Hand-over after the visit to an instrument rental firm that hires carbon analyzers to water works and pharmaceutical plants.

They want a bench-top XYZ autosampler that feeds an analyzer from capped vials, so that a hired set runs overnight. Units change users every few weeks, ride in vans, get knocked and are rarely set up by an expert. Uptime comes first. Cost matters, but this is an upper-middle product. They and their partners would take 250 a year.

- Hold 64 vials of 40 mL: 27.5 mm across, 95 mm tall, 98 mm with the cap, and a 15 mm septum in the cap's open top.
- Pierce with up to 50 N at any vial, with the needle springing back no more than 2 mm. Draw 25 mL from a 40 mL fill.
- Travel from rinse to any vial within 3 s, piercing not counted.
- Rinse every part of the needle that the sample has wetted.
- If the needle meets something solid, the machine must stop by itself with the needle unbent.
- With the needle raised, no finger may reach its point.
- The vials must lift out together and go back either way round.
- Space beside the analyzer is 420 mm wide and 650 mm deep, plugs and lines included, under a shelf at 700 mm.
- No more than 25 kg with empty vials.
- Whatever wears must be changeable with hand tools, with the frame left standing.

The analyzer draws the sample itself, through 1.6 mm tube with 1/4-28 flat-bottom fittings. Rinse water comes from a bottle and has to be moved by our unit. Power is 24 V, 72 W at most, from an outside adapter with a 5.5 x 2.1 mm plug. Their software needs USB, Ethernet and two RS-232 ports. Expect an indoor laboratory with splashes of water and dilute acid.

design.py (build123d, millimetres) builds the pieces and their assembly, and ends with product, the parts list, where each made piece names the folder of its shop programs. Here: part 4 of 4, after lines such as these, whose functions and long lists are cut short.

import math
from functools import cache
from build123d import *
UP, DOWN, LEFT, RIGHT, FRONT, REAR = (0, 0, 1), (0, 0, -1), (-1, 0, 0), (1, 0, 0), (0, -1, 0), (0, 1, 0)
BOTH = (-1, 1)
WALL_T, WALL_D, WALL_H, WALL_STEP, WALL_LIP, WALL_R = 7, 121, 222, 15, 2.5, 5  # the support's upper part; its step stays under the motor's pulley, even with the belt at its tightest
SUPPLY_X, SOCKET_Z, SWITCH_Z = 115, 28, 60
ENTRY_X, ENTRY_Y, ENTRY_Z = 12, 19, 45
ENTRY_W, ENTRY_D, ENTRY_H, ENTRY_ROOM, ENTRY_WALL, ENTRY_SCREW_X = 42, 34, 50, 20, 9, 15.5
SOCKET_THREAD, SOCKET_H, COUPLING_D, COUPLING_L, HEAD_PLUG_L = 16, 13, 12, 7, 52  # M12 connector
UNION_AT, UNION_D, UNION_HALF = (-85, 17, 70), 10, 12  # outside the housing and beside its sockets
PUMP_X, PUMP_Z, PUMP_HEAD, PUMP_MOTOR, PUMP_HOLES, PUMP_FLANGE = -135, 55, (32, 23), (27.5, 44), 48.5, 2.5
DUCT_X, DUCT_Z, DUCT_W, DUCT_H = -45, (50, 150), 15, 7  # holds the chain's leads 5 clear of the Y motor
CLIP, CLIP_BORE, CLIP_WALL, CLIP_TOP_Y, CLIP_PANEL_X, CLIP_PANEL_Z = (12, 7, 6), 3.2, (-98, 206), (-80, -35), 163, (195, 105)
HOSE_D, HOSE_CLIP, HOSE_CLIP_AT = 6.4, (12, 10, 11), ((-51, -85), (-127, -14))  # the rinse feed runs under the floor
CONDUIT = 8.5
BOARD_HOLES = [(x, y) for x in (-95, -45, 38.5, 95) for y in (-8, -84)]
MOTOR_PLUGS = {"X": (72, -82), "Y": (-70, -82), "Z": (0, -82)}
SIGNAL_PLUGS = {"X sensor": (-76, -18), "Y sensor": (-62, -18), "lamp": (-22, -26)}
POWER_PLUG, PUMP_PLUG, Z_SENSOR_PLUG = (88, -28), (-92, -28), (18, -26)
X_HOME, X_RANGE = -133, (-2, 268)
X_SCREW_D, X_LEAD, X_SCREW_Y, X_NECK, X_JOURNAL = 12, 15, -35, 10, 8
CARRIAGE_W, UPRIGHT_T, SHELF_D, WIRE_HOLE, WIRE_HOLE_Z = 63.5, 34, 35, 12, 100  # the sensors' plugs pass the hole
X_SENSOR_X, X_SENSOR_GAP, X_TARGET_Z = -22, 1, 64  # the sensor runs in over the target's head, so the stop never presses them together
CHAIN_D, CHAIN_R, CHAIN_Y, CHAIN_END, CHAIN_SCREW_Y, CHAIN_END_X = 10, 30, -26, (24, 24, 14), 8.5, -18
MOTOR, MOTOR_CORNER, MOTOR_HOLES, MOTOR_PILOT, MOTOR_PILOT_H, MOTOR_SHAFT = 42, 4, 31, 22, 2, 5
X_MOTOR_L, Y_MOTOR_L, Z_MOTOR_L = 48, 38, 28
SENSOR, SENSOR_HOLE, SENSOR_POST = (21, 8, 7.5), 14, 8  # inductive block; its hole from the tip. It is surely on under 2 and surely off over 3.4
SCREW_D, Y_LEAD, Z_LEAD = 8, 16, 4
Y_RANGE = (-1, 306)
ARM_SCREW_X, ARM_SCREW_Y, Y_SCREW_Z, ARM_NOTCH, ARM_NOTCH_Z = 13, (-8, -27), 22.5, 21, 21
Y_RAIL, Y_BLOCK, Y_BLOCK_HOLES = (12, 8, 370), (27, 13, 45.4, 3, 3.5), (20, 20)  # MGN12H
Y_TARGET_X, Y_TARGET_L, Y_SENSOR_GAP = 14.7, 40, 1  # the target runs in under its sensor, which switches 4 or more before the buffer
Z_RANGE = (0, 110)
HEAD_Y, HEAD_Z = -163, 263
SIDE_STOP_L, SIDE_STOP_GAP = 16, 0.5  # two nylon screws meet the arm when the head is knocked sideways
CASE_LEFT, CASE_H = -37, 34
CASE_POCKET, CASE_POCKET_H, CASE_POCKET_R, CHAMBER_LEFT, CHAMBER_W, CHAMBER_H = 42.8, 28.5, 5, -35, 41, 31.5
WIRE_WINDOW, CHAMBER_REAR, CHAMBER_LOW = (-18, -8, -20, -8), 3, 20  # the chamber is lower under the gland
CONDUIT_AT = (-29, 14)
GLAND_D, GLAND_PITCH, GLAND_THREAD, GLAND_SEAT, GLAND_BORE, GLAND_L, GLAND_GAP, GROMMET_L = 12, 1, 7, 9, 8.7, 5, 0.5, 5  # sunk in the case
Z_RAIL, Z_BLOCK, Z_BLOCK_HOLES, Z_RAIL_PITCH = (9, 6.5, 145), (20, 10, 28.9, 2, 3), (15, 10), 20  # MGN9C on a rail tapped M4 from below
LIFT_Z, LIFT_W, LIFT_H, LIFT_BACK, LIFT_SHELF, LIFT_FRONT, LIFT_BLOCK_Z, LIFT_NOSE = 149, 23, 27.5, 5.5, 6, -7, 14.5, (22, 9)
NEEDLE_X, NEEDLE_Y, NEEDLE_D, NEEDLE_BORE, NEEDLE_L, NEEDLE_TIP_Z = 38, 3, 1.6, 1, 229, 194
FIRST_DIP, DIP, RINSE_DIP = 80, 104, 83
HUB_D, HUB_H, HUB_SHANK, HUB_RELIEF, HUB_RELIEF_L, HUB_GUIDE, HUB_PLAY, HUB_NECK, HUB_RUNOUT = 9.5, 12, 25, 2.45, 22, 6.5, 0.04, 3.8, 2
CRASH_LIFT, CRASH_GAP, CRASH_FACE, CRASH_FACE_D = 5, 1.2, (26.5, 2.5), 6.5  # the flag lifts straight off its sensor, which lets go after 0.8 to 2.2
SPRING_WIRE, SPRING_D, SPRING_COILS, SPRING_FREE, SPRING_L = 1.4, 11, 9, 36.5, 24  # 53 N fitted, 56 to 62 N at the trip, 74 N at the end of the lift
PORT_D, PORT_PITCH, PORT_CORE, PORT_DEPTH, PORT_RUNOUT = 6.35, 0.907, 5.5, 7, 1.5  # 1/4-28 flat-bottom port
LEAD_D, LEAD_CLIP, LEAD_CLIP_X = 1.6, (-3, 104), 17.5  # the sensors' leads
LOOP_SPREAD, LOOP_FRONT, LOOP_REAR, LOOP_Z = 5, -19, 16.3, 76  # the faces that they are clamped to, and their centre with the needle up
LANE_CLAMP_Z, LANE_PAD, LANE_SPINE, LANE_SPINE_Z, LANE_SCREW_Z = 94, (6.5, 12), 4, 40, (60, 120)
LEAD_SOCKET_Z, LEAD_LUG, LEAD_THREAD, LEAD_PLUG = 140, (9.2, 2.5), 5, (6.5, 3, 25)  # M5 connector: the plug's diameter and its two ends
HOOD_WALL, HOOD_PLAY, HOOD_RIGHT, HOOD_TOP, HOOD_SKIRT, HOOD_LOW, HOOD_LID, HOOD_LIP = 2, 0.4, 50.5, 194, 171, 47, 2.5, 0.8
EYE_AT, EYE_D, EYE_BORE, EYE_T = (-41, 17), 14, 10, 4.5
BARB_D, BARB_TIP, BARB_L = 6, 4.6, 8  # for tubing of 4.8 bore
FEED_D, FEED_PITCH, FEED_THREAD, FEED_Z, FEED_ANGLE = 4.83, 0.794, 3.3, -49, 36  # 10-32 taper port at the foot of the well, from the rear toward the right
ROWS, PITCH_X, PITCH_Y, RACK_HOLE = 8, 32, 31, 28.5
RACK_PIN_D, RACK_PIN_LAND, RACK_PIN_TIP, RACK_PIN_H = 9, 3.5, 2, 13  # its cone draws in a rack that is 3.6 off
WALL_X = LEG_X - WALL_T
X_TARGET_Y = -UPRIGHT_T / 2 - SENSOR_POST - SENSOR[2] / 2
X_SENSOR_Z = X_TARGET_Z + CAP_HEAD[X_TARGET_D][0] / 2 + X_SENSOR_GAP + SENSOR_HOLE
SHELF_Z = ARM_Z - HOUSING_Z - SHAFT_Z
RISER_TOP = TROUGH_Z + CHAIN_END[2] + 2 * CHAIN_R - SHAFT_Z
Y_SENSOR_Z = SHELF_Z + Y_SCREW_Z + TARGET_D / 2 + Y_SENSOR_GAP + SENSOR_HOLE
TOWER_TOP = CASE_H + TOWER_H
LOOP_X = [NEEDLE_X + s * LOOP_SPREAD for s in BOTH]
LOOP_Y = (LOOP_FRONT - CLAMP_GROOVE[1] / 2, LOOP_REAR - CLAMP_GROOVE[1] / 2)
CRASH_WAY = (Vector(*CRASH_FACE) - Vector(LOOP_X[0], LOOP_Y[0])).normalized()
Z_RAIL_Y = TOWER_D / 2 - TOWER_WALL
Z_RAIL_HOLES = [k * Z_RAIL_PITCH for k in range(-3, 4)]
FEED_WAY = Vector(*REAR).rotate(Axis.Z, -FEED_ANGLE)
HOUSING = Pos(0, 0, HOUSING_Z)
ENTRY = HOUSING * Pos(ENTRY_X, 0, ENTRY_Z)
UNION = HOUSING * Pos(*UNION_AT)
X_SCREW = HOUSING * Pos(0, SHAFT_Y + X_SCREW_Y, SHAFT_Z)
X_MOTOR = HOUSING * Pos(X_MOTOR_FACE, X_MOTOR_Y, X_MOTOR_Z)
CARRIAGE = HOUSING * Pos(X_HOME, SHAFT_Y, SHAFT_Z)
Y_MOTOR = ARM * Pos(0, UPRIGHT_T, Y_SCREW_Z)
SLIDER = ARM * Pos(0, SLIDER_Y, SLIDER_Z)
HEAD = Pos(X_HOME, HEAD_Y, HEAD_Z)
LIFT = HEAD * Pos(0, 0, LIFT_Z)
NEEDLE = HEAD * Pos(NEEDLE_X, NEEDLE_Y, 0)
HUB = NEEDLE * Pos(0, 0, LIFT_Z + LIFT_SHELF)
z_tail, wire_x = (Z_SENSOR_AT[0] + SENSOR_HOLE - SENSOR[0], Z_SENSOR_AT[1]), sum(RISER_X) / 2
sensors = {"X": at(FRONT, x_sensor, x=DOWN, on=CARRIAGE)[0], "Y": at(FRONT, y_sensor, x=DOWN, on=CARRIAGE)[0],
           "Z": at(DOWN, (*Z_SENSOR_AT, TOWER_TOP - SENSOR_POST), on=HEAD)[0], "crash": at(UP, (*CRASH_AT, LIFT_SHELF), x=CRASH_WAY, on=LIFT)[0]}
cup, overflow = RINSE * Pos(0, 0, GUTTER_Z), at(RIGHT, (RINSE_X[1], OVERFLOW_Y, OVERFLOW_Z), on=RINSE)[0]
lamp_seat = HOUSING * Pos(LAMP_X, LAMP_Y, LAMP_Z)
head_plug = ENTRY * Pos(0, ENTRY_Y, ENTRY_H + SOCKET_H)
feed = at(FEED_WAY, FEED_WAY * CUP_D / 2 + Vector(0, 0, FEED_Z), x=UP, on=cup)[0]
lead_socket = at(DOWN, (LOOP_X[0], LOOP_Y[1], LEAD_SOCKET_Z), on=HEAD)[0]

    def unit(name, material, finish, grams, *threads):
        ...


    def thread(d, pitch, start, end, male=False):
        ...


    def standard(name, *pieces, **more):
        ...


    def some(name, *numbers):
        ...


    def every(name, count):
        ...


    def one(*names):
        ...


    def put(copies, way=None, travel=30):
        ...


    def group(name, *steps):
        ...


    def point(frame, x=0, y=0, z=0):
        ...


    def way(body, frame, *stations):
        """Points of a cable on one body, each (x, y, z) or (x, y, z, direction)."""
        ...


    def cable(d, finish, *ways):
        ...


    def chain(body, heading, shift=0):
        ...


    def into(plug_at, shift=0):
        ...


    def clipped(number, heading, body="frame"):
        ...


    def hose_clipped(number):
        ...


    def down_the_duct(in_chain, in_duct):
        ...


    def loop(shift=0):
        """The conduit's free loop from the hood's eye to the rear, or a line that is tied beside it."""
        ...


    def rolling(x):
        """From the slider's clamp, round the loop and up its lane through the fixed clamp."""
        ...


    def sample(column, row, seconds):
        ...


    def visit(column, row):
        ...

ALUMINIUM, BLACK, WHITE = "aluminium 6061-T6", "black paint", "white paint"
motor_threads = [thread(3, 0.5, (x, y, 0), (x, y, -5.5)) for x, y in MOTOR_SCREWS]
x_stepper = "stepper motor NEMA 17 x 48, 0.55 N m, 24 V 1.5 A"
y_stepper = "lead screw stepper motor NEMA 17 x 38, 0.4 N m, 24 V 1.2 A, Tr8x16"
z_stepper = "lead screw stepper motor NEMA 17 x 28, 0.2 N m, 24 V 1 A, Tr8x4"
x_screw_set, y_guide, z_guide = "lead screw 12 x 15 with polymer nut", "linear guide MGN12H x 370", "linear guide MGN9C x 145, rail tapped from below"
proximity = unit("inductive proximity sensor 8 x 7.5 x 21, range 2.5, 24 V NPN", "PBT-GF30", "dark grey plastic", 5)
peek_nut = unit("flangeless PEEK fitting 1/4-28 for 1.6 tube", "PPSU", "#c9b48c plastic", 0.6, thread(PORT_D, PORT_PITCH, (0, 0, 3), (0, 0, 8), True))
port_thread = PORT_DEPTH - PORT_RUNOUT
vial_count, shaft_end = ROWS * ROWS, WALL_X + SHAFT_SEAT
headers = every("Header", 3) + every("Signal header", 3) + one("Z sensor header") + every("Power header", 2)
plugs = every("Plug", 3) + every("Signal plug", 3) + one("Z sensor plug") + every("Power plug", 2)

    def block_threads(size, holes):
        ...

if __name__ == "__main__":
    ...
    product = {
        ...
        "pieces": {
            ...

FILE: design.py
            "Y wave washer": {**unit("wave washer 7.1 x 8.8 x 0.1 for bearing 684, 4 N", "spring steel", "blackened steel", 0.02), "flexible": True},
            "Y rail washer": unit("serrated lock washer 3.2 x 5.5 x 0.45", "spring steel", "blackened steel", 0.05),
            "Sensor post": unit("spacer 3.2 x 7 x 8", ALUMINIUM, "aluminium", 0.7),
            "Z target": unit("steel spacer 3.2 x 7 x 16", "steel", "zinc steel", 3.8),
            "Y target": unit("steel spacer 3.2 x 7 x 40", "steel", "zinc steel", 9.5),
            "Side stop": unit("nylon set screw M5 x 16", "PA6", "#d4d4d8 plastic", 0.3, thread(5, 0.8, (0, 0, 0), (0, 0, -SIDE_STOP_L), True)),
            "Screw pulley": unit("timing pulley GT2, 30 teeth, bore 10", ALUMINIUM, "aluminium", 9, thread(3, 0.5, (9, 0, -8), (X_NECK / 2, 0, -8))),
            "Motor pulley": unit("timing pulley GT2, 30 teeth, bore 5", ALUMINIUM, "aluminium", 10, thread(3, 0.5, (8, 0, -8), (MOTOR_SHAFT / 2, 0, -8))),
            "Belt": unit("timing belt GT2 150 x 6", "rubber", "black rubber", 1.3),
            "X motor": unit(x_stepper, "steel", "blackened steel", 370, *motor_threads),
            "X motor shaft": unit(x_stepper, "steel", "steel", 10),
            "Y motor": unit(y_stepper, "steel", "blackened steel", 230, *motor_threads),
            "Y screw": unit(y_stepper, "stainless steel 304", "stainless steel", 190),
            "Y nut": unit(y_stepper, "acetal (POM)", "black plastic", 1.5),
            "Z motor": unit(z_stepper, "steel", "blackened steel", 150, *motor_threads),
            "Z screw": unit(z_stepper, "stainless steel 304", "stainless steel", 80),
            "Z nut": unit(z_stepper, "acetal (POM)", "black plastic", 1.5),
            "Y rail": unit(y_guide, "stainless steel 420", "steel", 240),
            "Y block": unit(y_guide, "stainless steel 420", "steel", 54, *block_threads(Y_BLOCK, Y_BLOCK_HOLES)),
            "Z rail": unit(z_guide, "stainless steel 420", "steel", 55, *[thread(4, 0.7, (0, y, 0), (0, y, Z_RAIL[1])) for y in Z_RAIL_HOLES]),
            "Z block": unit(z_guide, "stainless steel 420", "steel", 16, *block_threads(Z_BLOCK, Z_BLOCK_HOLES)),
            "X sensor": proximity, "Y sensor": proximity, "Z sensor": proximity,
            "Crash sensor": unit("inductive proximity sensor 8 x 7.5 x 21, flush, face on top, range 2.5, 24 V NPN, with a high-flex lead", "PBT-GF30", "dark grey plastic", 5),
            "Lead socket": unit("M5 panel connector, 3 poles, keyed, 60 V 1 A, with leads", "brass C360", "nickel", 2,
                                thread(LEAD_THREAD, 0.5, (0, 0, 0), (0, 0, -7), True), thread(LEAD_THREAD, 0.5, (0, 0, 2), (0, 0, 7), True)),
            "Lead plug": unit("M5 plug, 3 poles, keyed, 60 V 1 A", "PA6", "black plastic", 1.5, thread(LEAD_THREAD, 0.5, (0, 0, LEAD_PLUG[1]), (0, 0, 7))),
            "Chain end": unit("cable chain end bracket", "PA6", "black plastic", 1.5),
            "Y stop": unit("push-in rubber bumper 8 x 3 for a hole of 3", "rubber", "black rubber", 0.2),
            "Y buffer": unit("rubber buffer 10 x 8, 70 Shore A, on a steel bush", "rubber", "black rubber", 1),
            "USB socket": unit("USB type B socket", "steel", "nickel", 3),
            "Ethernet socket": unit("RJ45 socket with magnetics HR911105A", "steel", "nickel", 5),
            "Serial socket": unit("D-sub socket DE-9, right angle", "steel", "nickel", 9),
            "Header": unit("JST XH header, 4 ways, 3 A", "PA6", "white plastic", 0.5),
            "Plug": unit("JST XH plug, 4 ways, 3 A", "PA6", "white plastic", 0.5),
            "Signal header": unit("JST XH header, 3 ways, 3 A", "PA6", "white plastic", 0.4),
            "Signal plug": unit("JST XH plug, 3 ways, 3 A", "PA6", "white plastic", 0.4),
            "Z sensor header": unit("JST XH header, 5 ways, 3 A", "PA6", "white plastic", 0.6),
            "Z sensor plug": unit("JST XH plug, 5 ways, 3 A", "PA6", "white plastic", 0.6),
            "Power header": unit("JST XH header, 2 ways, 3 A", "PA6", "white plastic", 0.3),
            "Power plug": unit("JST XH plug, 2 ways, 3 A", "PA6", "white plastic", 0.3),
            "Lamp": unit("panel LED lamp 8 mm, red and blue, 24 V 10 mA", "brass C360", "#2a3142 plastic", 5, thread(8, 0.75, (0, 0, 0), (0, 0, -12), True)),
            "Head socket": unit("M12 panel socket, 8 poles, A-coded, 30 V 2 A, M16 x 1.5, with leads", "brass C360", "nickel", 22,
                                thread(SOCKET_THREAD, 1.5, (0, 0, 0), (0, 0, -8), True), thread(COUPLING_D, 1, (0, 0, SOCKET_H), (0, 0, SOCKET_H - COUPLING_L - 1))),
            "Head plug": unit("M12 plug, 8 poles, A-coded, 30 V 2 A, with screw terminals and a cable outlet for 8 to 10", "PA6", "black plastic", 25,
                              thread(COUPLING_D, 1, (0, 0, 0), (0, 0, -COUPLING_L), True)),
            "Gland": unit("gland screw M12 x 1, bore 8.7", "brass C360", "blackened steel", 4, thread(GLAND_D, GLAND_PITCH, (0, 0, 0), (0, 0, -GLAND_L), True)),
            "Grommet": unit("rubber sealing sleeve 8.5 x 11 x 5", "rubber", "black rubber", 0.3),  # drawn free: the gland shortens it by a tenth
            "Cable duct": unit("self-adhesive wiring duct 15 x 7 x 100", "PVC", "black plastic", 6),
            "Cable clip": unit("self-adhesive cable clip 12 x 7, to 3.2", "PA6", "white plastic", 0.4),
            "Hose clip": unit("self-adhesive hose clip 12 x 10, for 6.4", "PA6", "black plastic", 1),
            "Rinse pump": unit("peristaltic pump 24 V 0.15 A, 40 mL/min, barbs for tubing of 3.2 bore", "PA6", "black plastic", 110),
            "Feed barb": unit("hose barb 10-32 taper for tubing of 3.2 bore", "PP", "#e4e2e8 plastic", 0.2, thread(FEED_D, FEED_PITCH, (0, 0, 0), (0, 0, -FEED_THREAD), True)),
            "Overflow barb": unit("hose barb 1/4-28 for tubing of 4.8 bore", "PP", "#e4e2e8 plastic", 0.5, thread(PORT_D, PORT_PITCH, (0, 0, 0), (0, 0, -6), True)),
            "Needle": unit("vented pencil-point needle with two side holes, 2.4 over 1.6 x 229", "stainless steel 316", "stainless steel", 5.8),
            "Needle fitting": peek_nut, "Line fitting": peek_nut,
            "Sample union": unit("PEEK bulkhead union 1/4-28, bore 1", "PPSU", "#c9b48c plastic", 2.4, thread(UNION_D, 1, (0, 0, 0), (0, 0, -UNION_HALF), True),
                                 *[thread(PORT_D, PORT_PITCH, (0, 0, s * UNION_HALF), (0, 0, s * (UNION_HALF - port_thread))) for s in BOTH]),
            "Vial": {**unit("glass vial 40 mL, 27.5 x 95, 24-400", "glass", "clear", 24), "prop": True},
            "Vial cap": {**unit("open-top cap 24-400 with septum", "PP", "black plastic", 3), "prop": True},

            **standard("BEARING 688", "X bearing outer", "X bearing inner"),
            **standard("BEARING 684", "Y bearing outer", "Y bearing inner", "Z bearing outer", "Z bearing inner"),
            **standard("FOOT 8x3", "X stop", "Z stop"),
            **standard("SWITCH rocker", "Power switch"),
            **standard("JACK 5.5x2.1", "Supply socket"),
            **standard("ORING 12x1.5", "Cup seal"),
            **standard("INSERT M3x4", "Guard insert", "Loop insert"),
            **standard("STANDOFF M3x8", "Standoff"),
            **standard("CLINCH M3", "Chain nut", "Trough nut", "Strip nut", "Chassis nut"),
            **standard("TAPPING 2.9x9.5", "Cover screw"),
            **standard("TAPPING 2.9x25", "Rinse screw", finish="stainless steel"),
            **standard("ROD M3x16", "Rack stud"),
            **standard("ISO2338 6x16", "Tray pin"),
            **standard("ISO2338 4x10", "Arm dowel", "Support dowel", "Base dowel"),
            **standard("ISO2338 4x6", "Rail dowel"),
            **standard("ISO2338 4x22", "Flag pin", finish="stainless steel"),
            # Set screws, and all screws on moving links that go into metal, take medium threadlocker. The two lock screws have a nylon patch instead.
            **standard("ISO4762 M5x40", "Bar screw"),
            **standard("ISO4762 M5x45", "Support screw"),
            **standard("ISO4762 M4x10", "Bracket screw", "Arm screw"),
            **standard("ISO4762 M4x12", "Buffer screw"),
            **standard("ISO4762 M6x16", "X target"),
            **standard("ISO4762 M3x8", "Collar screw", "Y motor screw", "Shelf screw", "Y rail screw", "Y nut screw", "Z nut screw", "Lamp screw"),
            **standard("ISO4762 M3x10", "Y block screw"),
            **standard("ISO4762 M3x12", "Carriage sensor screw", "Top plate screw"),
            **standard("ISO4762 M3x20", "Tower sensor screw", "X sensor screw", "Y sensor screw", "Z target screw"),
            **standard("ISO4762 M3x12", "Tray screw", finish="stainless steel"),
            **standard("ISO4762 M4x12", "Cup screw", finish="stainless steel"),
            **standard("ISO4762 M3x30", "Cross screw"),
            **standard("ISO4762 M3x45", "Tower screw", "Y target screw"),
            **standard("ISO7380 M5x10", "Journal screw"),
            **standard("ISO7380 M4x10", "Foot screw"),
            **standard("ISO7380 M4x12", "Conduit block screw"),
            **standard("ISO7380 M3x6", "X motor screw", "Board screw", "Shield screw", "Trough screw", "Chain screw", "Union screw"),
            **standard("ISO7380 M3x8", "Panel screw", "Z block screw", "Pump screw", "Loop clamp screw"),
            **standard("ISO7380 M3x10", "Loop guide screw"),
            **standard("ISO7380 M3x8", "Rack top screw", finish="blackened steel"),
            **standard("ISO7380 M3x20", "Draw screw", finish="blackened steel"),
            **standard("ISO10642 M4x12", "Shaft screw"),
            **standard("ISO10642 M4x8", "Z rail screw"),
            **standard("ISO10642 M3x6", "Carrier screw", "Shaft cap screw"),
            **standard("ISO10642 M3x6", "Strip screw", finish="blackened steel"),
            **standard("ISO10642 M3x8", "Rack floor screw"),
            **standard("ISO10642 M3x10", "Z motor screw", "Retainer screw"),
            **standard("ISO10642 M3x12", "Hood screw", "Guard screw"),
            **standard("ISO10642 M3x12", "End cap screw", finish="blackened steel"),
            **standard("ISO4026 M3x4", "Screw pulley set screw"),
            **standard("ISO4026 M3x5", "Motor pulley set screw"),
            **standard("ISO4026 M5x10", "X lock screw"),
            **standard("ISO4026 M5x16", "Y lock screw"),
            **standard("ISO4032 M3", "Shield nut"),
            **standard("ISO4035 M5", "Guide nut"),
            **standard("ISO4035 M5x0.5", "Lead socket nut"),
            **standard("ISO4035 M6", "X target nut"),
            **standard("ISO4035 M10x1", "Union nut"),
            **standard("ISO4035 M8x1", "Socket nut"),
            **standard("ISO4035 M8x0.75", "Lamp nut"),
            **standard("ISO7089 M4", "Bracket washer"),
        },
        "bodies": {
            "frame": [],
            "x rotor": one("X motor shaft", "Motor pulley", "Motor pulley set screw"),
            "x screw": one("X screw", "Screw pulley", "Screw pulley set screw", "Journal screw") + every("X bearing inner", 2),
            "arm": one("X carriage", "X nut", "Nut collar", "X sensor", "Y sensor", "Y motor", "Chain shelf", "Arm", "Y rail", "Y buffer", "Buffer screw", "Arm strip", "End cap",
                       "End cap screw", "Y stop", "Y bearing outer", "Y wave washer", "X sensor screw", "Y sensor screw") + every("Ball bushing", 4) + every("Collar screw", 4)
                   + some("Sensor post", 2, 3) + every("Rail dowel", 2) + every("Y motor screw", 2) + every("Shelf screw", 2) + some("Chain end", 2) + some("Chain screw", 3, 4) + every("Arm screw", 4) + every("Arm dowel", 2)
                   + some("Chain nut", 3, 4) + every("Y rail washer", 8) + every("Y rail screw", 8) + every("Strip screw", 6) + every("Strip nut", 6),
            "y screw": one("Y screw", "Y bearing inner"),
            "head": one("Y block", "Y slider", "Y nut", "Y carriage", "Draw screw", "Y target", "Y target screw", "Motor case", "Grommet", "Gland", "Z motor", "Tower", "Z rail", "Top plate", "Z bearing outer",
                        "Z sensor", "Sensor post", "Tower sensor screw", "Stripper", "Needle guide", "Guide nut", "Hood", "Needle shield") + every("Y block screw", 4) + every("Y nut screw", 2)
                    + one("Loop guide", "Loop insert", "Lead socket", "Lead socket nut", "Lead plug") + every("Loop guide screw", 2) + some("Loop clamp", 2) + some("Loop clamp screw", 2)
                    + every("Cross screw", 2) + every("Side stop", 2) + one("Y lock screw") + every("Z motor screw", 2) + every("Tower screw", 4) + every("Z rail screw", 4) + every("Top plate screw", 4)
                    + every("Z stop", 2) + some("Cable clip", 6, 7) + every("Hood screw", 2) + every("Shield screw", 2) + every("Shield nut", 2),
            "z screw": one("Z screw", "Z bearing inner"),
            "needle": one("Z block", "Z slider", "Z nut", "Z target", "Z target screw", "Crash sensor", "Carriage sensor screw", "Flag pin", "Loop clamp", "Loop clamp screw", "Needle spring")
                      + every("Z block screw", 4) + every("Z nut screw", 2),
            "hub": one("Needle hub", "Crash flag", "Needle", "Finger nut", "Needle fitting"),
        },
        "joins": [
            *[[pin, "Base-1", "press"] for pin in every("Tray pin", 2) + every("Base dowel", 2)],
            *[[pin, support_copy, "press"] for pin, support_copy in zip(every("Support dowel", 4), 2 * one("Left support") + 2 * one("Right support"))],
            *[[pin, "Arm-1", "press"] for pin in every("Rail dowel", 2)],
            *[[brass, "Belt guard-1", "press"] for brass in every("Guard insert", 2)], ["Loop insert-1", "Loop guide-1", "press"],  # set hot
            ["Flag pin-1", "Z slider-1", "press"],
            *[[pin, "X carriage-1", "press"] for pin in every("Arm dowel", 2)],
            *[[bush, "X carriage-1", "press"] for bush in every("Ball bushing", 4)],
            *[[fastener, sheet, "press"] for sheet, fasteners in (  # clinched: the sheet flows into a groove of the shank
                ("Chassis-1", every("Standoff", len(BOARD_HOLES)) + every("Chassis nut", 4)), ("Chain trough-1", every("Trough nut", 2) + some("Chain nut", 1, 2)),
                ("Chain shelf-1", some("Chain nut", 3, 4)), ("Arm strip-1", every("Strip nut", 6))) for fastener in fasteners],
            *[[block, "Cover-1", "glue"] for block in every("Cover block", 6)],  # solvent cement
            *[[socket, "Main board-1", "solder"] for socket in one("USB socket", "Ethernet socket") + every("Serial socket", 2) + headers],  # by pins
            *[[*pair, "press"] for pair in zip(plugs, headers)],  # held by contacts and a friction latch
            ["Power switch-1", "Chassis-1", "snap"],
            *[[ring, "X screw-1", "press"] for ring in every("X bearing inner", 2)],
            ["Y bearing inner-1", "Y screw-1", "press"], ["Z bearing inner-1", "Z screw-1", "press"],
            ["X stop-1", "Left support-1", "glue"], ["X stop-2", "Right support-1", "glue"],  # self-adhesive
            ["Y stop-1", "End cap-1", "press"], ["Z stop-1", "Top plate-1", "glue"], ["Z stop-2", "Motor case-1", "glue"],
            *[[copy, wall, "glue"] for copy, wall in zip(every("Cable clip", 7), one(*3 * ["Right support"], "Chassis", "Chassis", "Tower", "Top plate"))],  # self-adhesive
            *[[copy, "Chassis-1", "glue"] for copy in one("Cable duct") + every("Hose clip", 2)],  # self-adhesive
            ["Needle-1", "Needle hub-1", "solder"], ["Crash flag-1", "Needle hub-1", "solder"],  # silver-brazed by torch and then passivated together
            ["Tray-1", "Base-1", "rests"], ["Rack floor-1", "Tray-1", "rests"],
            *[[vial, "Rack floor-1", "rests"] for vial in every("Vial", vial_count)],
        ],
        "joints": [
            {"name": "X", "type": "slide", "on": "frame", "moves": "arm", "at": point(CARRIAGE), "axis": RIGHT, "range": X_RANGE},
            {"name": "Y", "type": "slide", "on": "arm", "moves": "head", "at": point(SLIDER, z=-Y_BLOCK[1] / 2), "axis": FRONT, "range": Y_RANGE},
            {"name": "Z", "type": "slide", "on": "head", "moves": "needle", "at": point(LIFT, 0, Z_RAIL_Y - Z_BLOCK[1] / 2, LIFT_BLOCK_Z), "axis": DOWN, "range": Z_RANGE,
             "after": visit(0, ROWS - 1)},  # the whole stroke is run in a vial; over the cup the controller ends it at RINSE_DIP
            {"name": "crash", "type": "slide", "on": "needle", "moves": "hub", "at": point(HUB, z=-LIFT_SHELF / 2), "axis": UP, "range": (0, CRASH_LIFT)},
            {"name": "x screw", "type": "hinge", "on": "frame", "moves": "x screw", "at": point(X_SCREW), "axis": RIGHT},
            {"name": "x rotor", "type": "hinge", "on": "frame", "moves": "x rotor", "at": point(X_MOTOR), "axis": RIGHT},
            {"name": "y screw", "type": "hinge", "on": "arm", "moves": "y screw", "at": point(Y_MOTOR), "axis": FRONT},
            {"name": "z screw", "type": "hinge", "on": "head", "moves": "z screw", "at": point(HEAD, z=CASE_POCKET_H), "axis": DOWN},
        ],
        "stops": [{"joint": "crash", "at": 0, "between": one("Needle hub", "Z slider")}, {"joint": "crash", "at": CRASH_LIFT, "between": one("Finger nut", "Z slider")}],
        "springs": [{"copy": "Needle spring-1", "from": ["hub", point(HUB, z=-LIFT_SHELF - SPRING_L)], "to": ["needle", point(HUB, z=-LIFT_SHELF)]}],
        # The lead screws' threads are not drawn
        "couples": [
            {"follows": "x screw", "drive": "X", "ratio": -360 / X_LEAD, "between": one("X screw", "X nut"), "unit": True},
            {"follows": "x rotor", "drive": "x screw", "between": one("Motor pulley", "Screw pulley"), "belt": "Belt-1"},
            {"follows": "y screw", "drive": "Y", "ratio": -360 / Y_LEAD, "between": one("Y screw", "Y nut"), "unit": True},
            {"follows": "z screw", "drive": "Z", "ratio": -360 / Z_LEAD, "between": one("Z screw", "Z nut"), "unit": True},
        ],
        # Thrust = 2 pi x torque x ratio x efficiency / lead, at an efficiency of 0.45 (Z: 0.35); peak from the holding torque, rated from 65% of it.
        # Thrust falls as the steppers run faster, so Z pierces at 20 mm/s
        "drives": [
            {"joint": "X", "by": one("X motor", "X motor shaft"), "rated": 65, "peak": 104, "speed": 225},
            {"joint": "Y", "by": one("Y motor", "Y screw"), "rated": 45, "peak": 70, "speed": 300},
            {"joint": "Z", "by": one("Z motor", "Z screw"), "rated": 70, "peak": 110, "speed": 50},
        ],
        "tools": [{"on": "Needle-1", "at": point(NEEDLE, z=NEEDLE_TIP_Z - HEAD_Z), "payload_kg": 0.1}],
        # Supply: an outside adapter (100 to 240 V, 47 to 63 Hz) gives 24 V, 3 A at the socket. Its plus runs through the rear switch, which cuts all drives, to J1 and a 3 A fuse.
        # Rails: 24 V, 2.2 A for drivers, pump, sensors and lamp, clamped under 30 V against motors that are pushed by hand; 5 V, 0.4 A from U1 for U2; 3.3 V, 0.3 A from U2 for the logic.
        # X motor: driver U4, 1.5 A, J2, four cores along the floor. Y motor: driver U5, 1.2 A, J3, four cores through duct and chain. Z motor: driver U6, 1 A, J4, four cores through the conduit.
        # X and Y home sensors: J5 and J12, three cores each, through duct and chain. Z home and crash sensors: J6, four cores through the conduit. The conduit's eight cores unplug at the M12 socket.
        # The crash sensor's flexing lead unplugs at the M5 socket under the hood; behind that socket nothing moves.
        # Lamp: Q1 red and Q2 blue, J7, three cores in clips. Rinse pump: Q3, 0.15 A, J13, two cores.
        # USB: J10, with the TVS array U9 on both data lines.
        # The controller stops all drives when the hub's flag lifts off the crash sensor (56 to 62 N, with 2.8 or more of the lift left) or a driver reports a stall.
        # There is no brake, encoder, fan or stop button.
        # The sample line is tied along the outside of the conduit and ends at the union behind; the analyzer's pump draws on it.
        # The hoses from the bottle to the pump and from the overflow to waste are pushed on at the bench
        "cables": [
            cable(1.8, "red plastic", way("frame", HOUSING, (SUPPLY_X + 1.5, -13, SOCKET_Z + 1.5, FRONT), (SUPPLY_X + 3, -32, 45, UP), (SUPPLY_X + 3, -17, SWITCH_Z, REAR))),

            cable(1.8, "red plastic", way("frame", HOUSING, (SUPPLY_X - 3, -17, SWITCH_Z, FRONT), (98, -34, SWITCH_Z - 3, LEFT)), into(POWER_PLUG, -1.25)),
            cable(1.8, "black plastic", way("frame", HOUSING, (SUPPLY_X - 1.5, -13, SOCKET_Z - 1.5, FRONT), (98, -30, 36, LEFT)), into(POWER_PLUG, 1.25)),
            cable(3, "black rubber", way("frame", X_MOTOR, (-X_MOTOR_L, 6, 12, LEFT)), into(MOTOR_PLUGS["X"])),
            cable(2.4, "black rubber", way("frame", HOUSING, (PUMP_X + PUMP_MOTOR[0] / 2, 6 - PUMP_MOTOR[1], PUMP_Z, RIGHT)), into(PUMP_PLUG)),
            cable(CLIP_BORE, "grey plastic", way("frame", lamp_seat, (0, 16, 0, REAR)), clipped(0, UP), way("frame", HOUSING, (WALL_X - 2, -95, WALL_H + 3, (0.4, 0.7, 0.6))),
                  clipped(1, REAR), clipped(2, REAR), way("frame", HOUSING, (CLIP_PANEL_X + 2, -10, WALL_H, (-0.3, 0.7, -0.7))), clipped(3, DOWN), clipped(4, DOWN),
                  way("frame", HOUSING, (CLIP_PANEL_X - 20, -6, 76, LEFT), (70, -16, 68, LEFT), (-10, -28, 45, LEFT)), into(SIGNAL_PLUGS["lamp"])),
            cable(CHAIN_D, "black plastic", chain("frame", RIGHT), chain("arm", LEFT)),
            cable(3, "black rubber", down_the_duct(-2, -4), way("frame", HOUSING, (DUCT_X - 24, -50, 34, FRONT)), into(MOTOR_PLUGS["Y"])),
            cable(1.6, "grey plastic", down_the_duct(1.5, 0), into(SIGNAL_PLUGS["X sensor"])),
            cable(1.6, "grey plastic", down_the_duct(3.5, 3), into(SIGNAL_PLUGS["Y sensor"])),
            cable(3, "black rubber", way("arm", CARRIAGE, (-10, 24, SHELF_Z + Y_SCREW_Z + MOTOR / 2, UP), (-10, 24, WIRE_HOLE_Z, UP), (-23, 24, RISER_TOP - 22, UP), (-25, 33, RISER_TOP - 9, REAR)),
                  chain("arm", RIGHT)),
            cable(1.6, "grey plastic", way("arm", CARRIAGE, (X_SENSOR_X, X_TARGET_Y, X_SENSOR_Z + SENSOR[0] - SENSOR_HOLE, UP), (wire_x + 1, -18, WIRE_HOLE_Z, REAR),
                                           (wire_x + 1, 19, WIRE_HOLE_Z, REAR), (wire_x + 1, 26, WIRE_HOLE_Z + 8, UP), (-18, 27, RISER_TOP - 20, UP), (-21, 35, RISER_TOP - 8, REAR)), chain("arm", RIGHT, 2.5)),
            cable(1.6, "grey plastic", way("arm", CARRIAGE, *[(Y_TARGET_X, X_TARGET_Y, z, UP) for z in (Y_SENSOR_Z + SENSOR[0] - SENSOR_HOLE, WIRE_HOLE_Z - 9)], (3, X_TARGET_Y, WIRE_HOLE_Z + 3, LEFT),
                                           (wire_x + 7, X_TARGET_Y, WIRE_HOLE_Z + 3, LEFT), (wire_x - 2, -18, WIRE_HOLE_Z + 2, REAR), (wire_x - 2, 19, WIRE_HOLE_Z, REAR), (wire_x - 3, 26, WIRE_HOLE_Z + 8, UP),
                                           (-27, 28, RISER_TOP - 20, UP), (-28, 38, RISER_TOP - 8, REAR)), chain("arm", RIGHT, -2.5)),
            # The conduit's loop is long enough for the front corners of the travel; the leads in it are drawn up to its ends
            cable(CONDUIT, "white plastic", way("head", HEAD, (*CONDUIT_AT, CHAMBER_LOW, UP), (*CONDUIT_AT, CASE_H + 4, UP), (*EYE_AT, HOOD_TOP - 1, (-0.05, 0, 1))), loop(),
                  way("frame", head_plug, (0, 0, HEAD_PLUG_L, DOWN), (0, 0, 30, DOWN))),
            cable(2.4, "black rubber", way("head", HEAD, (-MOTOR / 2, -8, 6, (-0.6, 0.8, 0)), (CONDUIT_AT[0], CONDUIT_AT[1] + 1.5, CHAMBER_LOW, UP))),
            cable(1.6, "grey plastic", way("head", HEAD, (*z_tail, TOWER_TOP - SENSOR_POST - 4, LEFT), (-14.5, -12, TOWER_TOP - 22, DOWN), (-14.5, -12, 36, DOWN), (-20.5, -12, 30, LEFT),
                                           (-24, -12, 30, LEFT), (-30, -8, 22, (0, 0.7, -1)), (-28, 4, 13, REAR), (CONDUIT_AT[0] + 1.5, CONDUIT_AT[1] - 1.5, CHAMBER_LOW, UP))),
            # The crash sensor's lead is clamped at both ends of its loop and ends in its plug; from the socket a fixed lead runs over the slider and down the tower's front wall
            cable(LEAD_D, "grey plastic", way("needle", sensors["crash"], *[(SENSOR_HOLE - SENSOR[0] - out, 0, SENSOR[2] - 2.5, -CRASH_WAY) for out in (0, 1)]), rolling(LOOP_X[0]),
                  way("head", lead_socket, (0, 0, LEAD_PLUG[2], UP))),
            cable(LEAD_D, "grey plastic", way("head", lead_socket, (0, 0, -7, UP)), way("head", HEAD, (LOOP_X[0], LOOP_Y[1], TOWER_TOP - 11, UP), (25, LOOP_Y[1] - 1, TOWER_TOP - 3, (-1, -0.2, 0))),
                  clipped(6, FRONT, "head"), way("head", HEAD, (LEAD_CLIP_X - 1, -14, TOWER_TOP - 3, (-0.3, -1, 0)), (7, -21.5, TOWER_TOP - 3, LEFT), (LEAD_CLIP[0], -21.5, TOWER_TOP - 13, DOWN)),
                  clipped(5, DOWN, "head"), way("head", HEAD, (-13.5, -17, 36, DOWN),
                      (-19, -17, 30, LEFT), (-25, -17, 30, LEFT), (-32, -12, 20, (0, 0.5, -1)), (-31, 2, 11, REAR), (CONDUIT_AT[0] - 1.5, CONDUIT_AT[1] - 1.5, CHAMBER_LOW, UP))),
            cable(2.4, "black rubber", way("frame", ENTRY, (2, ENTRY_Y, ENTRY_H - 8, DOWN), (2, 6, 28, FRONT), (2, -12, 10, DOWN), (-10, -45, -10, FRONT)), into(MOTOR_PLUGS["Z"])),
            cable(2.4, "grey plastic", way("frame", ENTRY, (-2, ENTRY_Y, ENTRY_H - 8, DOWN), (-2, 6, 28, FRONT), (-2, -12, 10, DOWN)), into(Z_SENSOR_PLUG)),
            # Rinse feed, silicone 3.2 x 6.4: from behind the cup under the housing to the pump, 28 over the lifted tray, in bends of radius 19 or more
            cable(HOSE_D, "#e4e2e8 plastic", way("frame", feed, (0, 0, 3, FEED_WAY), (0, 0, 58, FEED_WAY)),
                  hose_clipped(0), way("frame", HOUSING, (*[sum(ends) / 2 for ends in zip(*HOSE_CLIP_AT)], -HOSE_CLIP[2] / 2, LEFT)), hose_clipped(1),
                  way("frame", HOUSING, *[(PUMP_X + PUMP_HEAD[0] / 4, PUMP_HEAD[1] / 2, PUMP_Z - PUMP_HEAD[0] + z, UP) for z in (-9, BARB_L)])),
            # PTFE sample line: one length in the open, clamped at both ends of its loop under the hood
            cable(NEEDLE_D, "white plastic", way("hub", HUB, (0, 0, HUB_H + 6, UP), (LOOP_SPREAD / 2, (LOOP_Y[0] - NEEDLE_Y) / 2, HUB_H + 17.5, (0.2, -1, 0)), (LOOP_SPREAD, LOOP_Y[0] - NEEDLE_Y, HUB_H + 6, DOWN)),
                  rolling(LOOP_X[1]), way("head", HEAD, (LOOP_X[1], LOOP_Y[1], LANE_CLAMP_Z + 9, UP), (37, 21.7, 134, (-0.45, 0.1, 1)), (29, 23.5, 151, (-0.35, 0.35, 1)), (25, 33, 166, (-0.35, 0.8, 0.8)),
                                          (0, 42, 178, (-1, 0, 0.2)), (-26, 35, 183, (-1, -0.4, 0.25)), (EYE_AT[0] - 2, EYE_AT[1] + 8.5, HOOD_TOP + 6, UP)), loop(3.7),
                  way("frame", UNION, (0, 0, UNION_HALF + 30, DOWN), (0, 0, UNION_HALF + 6, DOWN))),
        ],
        "order": [
            group("X carriage", put("X carriage"), put(some("Ball bushing", 3, 4), LEFT, 70), put(some("Ball bushing", 1, 2), LEFT, 40),
                  put("X nut", LEFT, 40), put("Nut collar", LEFT), put(every("Collar screw", 4), LEFT),
                  put(one("Y motor", "Y screw"), REAR, 460), put(every("Y motor screw", 2), FRONT, 70)),
            group("chain shelf", put("Chain shelf"), put(some("Chain nut", 3, 4), UP), put(some("Chain end", 2), DOWN), put(some("Chain screw", 3, 4), DOWN)),
            group("carrier", put("Bearing carrier"), put("X wave washer", LEFT)),
            group("X screw", put("X screw"), put("Screw pulley", RIGHT), put("Screw pulley set screw", FRONT),
                  put(some("X bearing inner", 2) + some("X bearing outer", 2), RIGHT), put(["@carrier"], RIGHT)),
            group("belt guard", put("Belt guard"), put(every("Guard insert", 2), RIGHT)),
            group("X motor", put("Motor bracket"), put(one("X motor", "X motor shaft"), LEFT, 40), put(every("X motor screw", 4), RIGHT),
                  put("Motor pulley", RIGHT), put("Motor pulley set screw", FRONT)),
            group("X target", put("X target"), put("X target nut", LEFT)),
            group("left support", put("Left support"), put(every("Support dowel", 2), RIGHT), put("X stop", RIGHT), put(["@X target"], RIGHT),
                  put(one("X bearing inner", "X bearing outer"), RIGHT), put("Bearing retainer", RIGHT), put(every("Retainer screw", 2), LEFT), put("X lock screw", LEFT)),
            group("X unit", put("Right support"), put(some("Support dowel", 3, 4) + some("X stop", 2), LEFT), put(["@X screw"], RIGHT, 360), put(every("Carrier screw", 2), RIGHT),
                  put(["@belt guard"], LEFT, 350), put(every("Guard screw", 2), RIGHT), put(["@X motor"], LEFT, 80),
                  put(every("Bracket washer", 2), LEFT), put(every("Bracket screw", 2), LEFT), {"put": one("Belt"), "in_place": "threaded"},  # hung over the screw before the carrier shuts its opening
                  put(every("Shaft cap", 2), RIGHT), put(every("Shaft cap screw", 4), RIGHT), put(every("Guide shaft", 2), LEFT), put(some("Shaft screw", 3, 4), RIGHT), put(["@X carriage"], LEFT, 90),
                  put(["@chain shelf"], UP, 100), put(every("Shelf screw", 2), REAR),
                  put(["@left support"], LEFT), put(some("Shaft screw", 1, 2), LEFT), put("Journal screw", LEFT)),
            group("base", put("Base"), put(every("Tray pin", 2), UP), put(every("Base dowel", 2), DOWN, 50)),
            group("board", put("Main board"), put(one("USB socket", "Ethernet socket") + every("Serial socket", 2) + headers, UP)),
            group("trough", put("Chain trough"), put(every("Trough nut", 2), FRONT), put(some("Chain nut", 1, 2), DOWN), put("Chain end", UP), put(some("Chain screw", 1, 2), UP)),
            group("union", put("Union bracket"), put("Sample union", UP), put("Union nut", DOWN)),
            group("lamp", put("Lamp bracket"), put("Lamp", FRONT), put("Lamp nut", REAR)),
            group("chassis", put("Chassis"), put(every("Chassis nut", 4), FRONT),
                  put(every("Standoff", len(BOARD_HOLES)), DOWN), put(["@board"], FRONT, 130), put(every("Board screw", len(BOARD_HOLES)), UP),
                  put(one("Supply socket", "Power switch"), REAR), put("Socket nut", FRONT), put("Conduit block", REAR), put(every("Conduit block screw", 2), FRONT),
                  put("Head socket", UP), put(["@union"], REAR), put(every("Union screw", 2), REAR), put("Rinse pump", REAR, 50), put(every("Pump screw", 2), REAR),
                  put(["@trough"], FRONT), put(every("Trough screw", 2), REAR), put(one("Cable duct") + some("Cable clip", 4, 5), FRONT), put(every("Hose clip", 2), DOWN)),
            group("Y slider", put("Y block"), put("Y slider", UP), put(every("Y block screw", 4), UP), put("Y nut", REAR), put(every("Y nut screw", 2), REAR),
                  put("Y target", REAR), put("Y target screw", REAR, 50)),
            group("strip", put("Arm strip"), put(every("Strip nut", 6), RIGHT)),
            group("arm", put("Arm"), put(every("Rail dowel", 2), DOWN), put("Y rail", FRONT, 420), put(every("Y rail washer", 8), UP), put(every("Y rail screw", 8), UP), put("Y buffer", UP), put("Buffer screw", UP),
                  put(["@strip"], FRONT, 420), put(every("Strip screw", 6), LEFT)),
            group("end cap", put("End cap"), put("Y stop", REAR), put("Y wave washer", REAR)),
            group("cover", put("Cover"), put(every("Cover block", 6), REAR, 130)),
            group("cup", put("Rinse cup"), put("Cup seal", DOWN, 80)),
            group("rinse station", put("Rinse block"), put("Overflow barb", RIGHT), put(["@cup"], UP, 90), put("Cup screw", REAR, 40), put("Feed barb", FEED_WAY)),
            group("Z slider", put("Z block"), put("Z slider", FRONT), put(every("Z block screw", 4), FRONT), put("Z target", UP), put("Z target screw", UP),
                  put("Flag pin", UP), put("Crash sensor", UP), put("Carriage sensor screw", UP), put("Loop clamp", FRONT), put("Loop clamp screw", FRONT)),
            group("loop guide", put("Loop guide"), put("Loop insert", FRONT), put("Lead socket", DOWN), put("Lead socket nut", UP), put(some("Loop clamp", 2), FRONT), put(some("Loop clamp screw", 2), FRONT)),
            group("top plate", put("Top plate"), put(one("Z stop") + some("Cable clip", 7), DOWN), put("Sensor post", DOWN), put("Z sensor", DOWN), put("Tower sensor screw", DOWN)),
            group("needle", put("Needle hub"), put("Crash flag", UP), put("Needle", DOWN)),
            group("head", put("Motor case"), put("Grommet", UP), put("Gland", UP), put(one("Z motor", "Z screw"), DOWN, 190), put(every("Z motor screw", 2), UP),
                  put(some("Z stop", 2), UP), put("Tower", UP, 160), put(some("Cable clip", 6), UP, 90),
                  put("Z rail", UP, 160), put(every("Z rail screw", 4), REAR), put("Y carriage", DOWN), put(every("Tower screw", 4), DOWN, 100),
                  put(every("Side stop", 2), LEFT), put("Y lock screw", LEFT), put(["@Z slider"], UP, 60),
                  put("Z nut", UP, 40), put(every("Z nut screw", 2), UP, 40),  # tightened at the foot of the stroke, where the screw centres the nut
                  put(one("Z bearing inner", "Z bearing outer"), UP), put(["@top plate"], UP), put(every("Top plate screw", 4), UP),
                  put(["@loop guide"], RIGHT, 40), put(every("Loop guide screw", 2), RIGHT), put("Lead plug", DOWN, 10),  # each clamp is shut once its two strands lie in it
                  put(["@needle"], UP, 240), put("Needle spring", DOWN, 230), put("Finger nut", DOWN, 230), put("Needle fitting", UP)),
            group("stripper", put("Stripper"), put("Needle guide", DOWN), put("Guide nut", UP)),
            group("hood", put("Hood"), put("Needle shield", DOWN), put(every("Shield screw", 2), REAR), put(every("Shield nut", 2), FRONT, 10)),
            group("tray", put("Tray"), put(every("Tray socket", 2), DOWN), put(every("Rack pin", 2), UP), put(every("Tray screw", 2), DOWN)),
            group("rack", put("Rack floor"), put(every("Rack post", 4), UP), put(every("Rack floor screw", 4), DOWN), put(every("Rack stud", 4), UP), put("Rack plate", UP),
                  put(some("Rack post", 5, 6, 7, 8), UP), put(some("Rack plate", 2), UP), put(every("Rack top screw", 4), UP),
                  put(every("Vial", vial_count), UP, 70), put(every("Vial cap", vial_count), UP)),  # the caps are screwed on

            put(["@X unit"]), put("Base bar", RIGHT), put(some("Base bar", 2), LEFT), put(some("Support screw", 1, 2, 3, 4), RIGHT, 50), put(some("Support screw", 5, 6, 7, 8), LEFT, 50),
            put(["@base"], UP, 50), put(every("Bar screw", 6), DOWN, 50), put(every("Foot", 4), DOWN), put(every("Foot screw", 4), DOWN),
            put(["@chassis"], REAR, 130), put(every("Panel screw", 6), REAR),
            put(["@lamp"], LEFT), put(every("Lamp screw", 2), LEFT), put("Cable clip", LEFT), put(some("Cable clip", 2, 3), UP),
            put(["@arm"], FRONT, 420), put(every("Arm dowel", 2), UP, 150), put(every("Arm screw", 4), UP, 150),
            put(some("Sensor post", 2, 3), FRONT, 60), put(one("X sensor", "Y sensor"), UP, 120), put(one("X sensor screw", "Y sensor screw"), FRONT, 60),
            put(plugs, UP, 12),  # every lead in the housing is laid and plugged before the cover goes on
            put(["@cover"], FRONT, 520), put(some("Cover screw", 1, 2), REAR), put(some("Cover screw", 3, 4), DOWN),  # for service the cover slides forward along the arm
            put(["@Y slider"], FRONT, 400), put(one("Y bearing inner", "Y bearing outer"), FRONT), put(["@end cap"], FRONT), put("End cap screw", LEFT),
            put(["@head"], FRONT, 400), put("Draw screw", FRONT),
            {"put": ["@stripper"], "path": [[0, 0, -6.5], [0, -40, 0], [60, 0, 0]]}, put(every("Cross screw", 2), RIGHT, 35), put(["@hood"], UP, 290), put(every("Hood screw", 2), UP),
            put("Head plug", UP), put("Line fitting", UP), put(["@rinse station"], LEFT, 100), put(every("Rinse screw", 2), FRONT, 45),
            {"put": ["@tray"], "path": [[0, 0, 9], [0, -380, 0]]}, {"put": ["@rack"], "path": [[0, 0, RACK_PIN_H + 1], [0, -300, 0]]},
        ],
        "show": [
            {"move": {"Z": RINSE_DIP}, "seconds": 0.8}, {"move": {"Z": 0}, "seconds": 0.8},
            *sample(ROWS - 1, 0, 2), *sample(3, 4, 1),
            {"move": {"X": 0, "Y": 0}, "seconds": 1.2},
        ],
        "carries": [{"on": one("Rack floor"), "newtons": 95}],  # 64 full vials and the needle's thrust
        "spec": {"size": [366, 537, 457], "grams": 21000, "volts": 24, "watts": 72,
                 "loads": [{"on": "Needle hub-1", "newtons": 50, "way": UP, "at": point(HUB)}],
                 "flows": [{"of": "water", "bar": 1, "in": point(NEEDLE, z=NEEDLE_TIP_Z - HEAD_Z + 6), "out": point(HUB, z=HUB_H + 4), "bore": 0.7},  # needle to line
                           {"of": "water", "bar": 1, "in": point(UNION, z=UNION_HALF + 4), "out": point(UNION, z=2 - UNION_HALF), "bore": 0.7},  # line to analyzer
                           {"of": "water", "bar": 0, "in": point(feed, z=BARB_L + 1), "out": point(overflow, z=BARB_L + 4), "bore": 2}]},  # feed, over the weir, to waste
    }
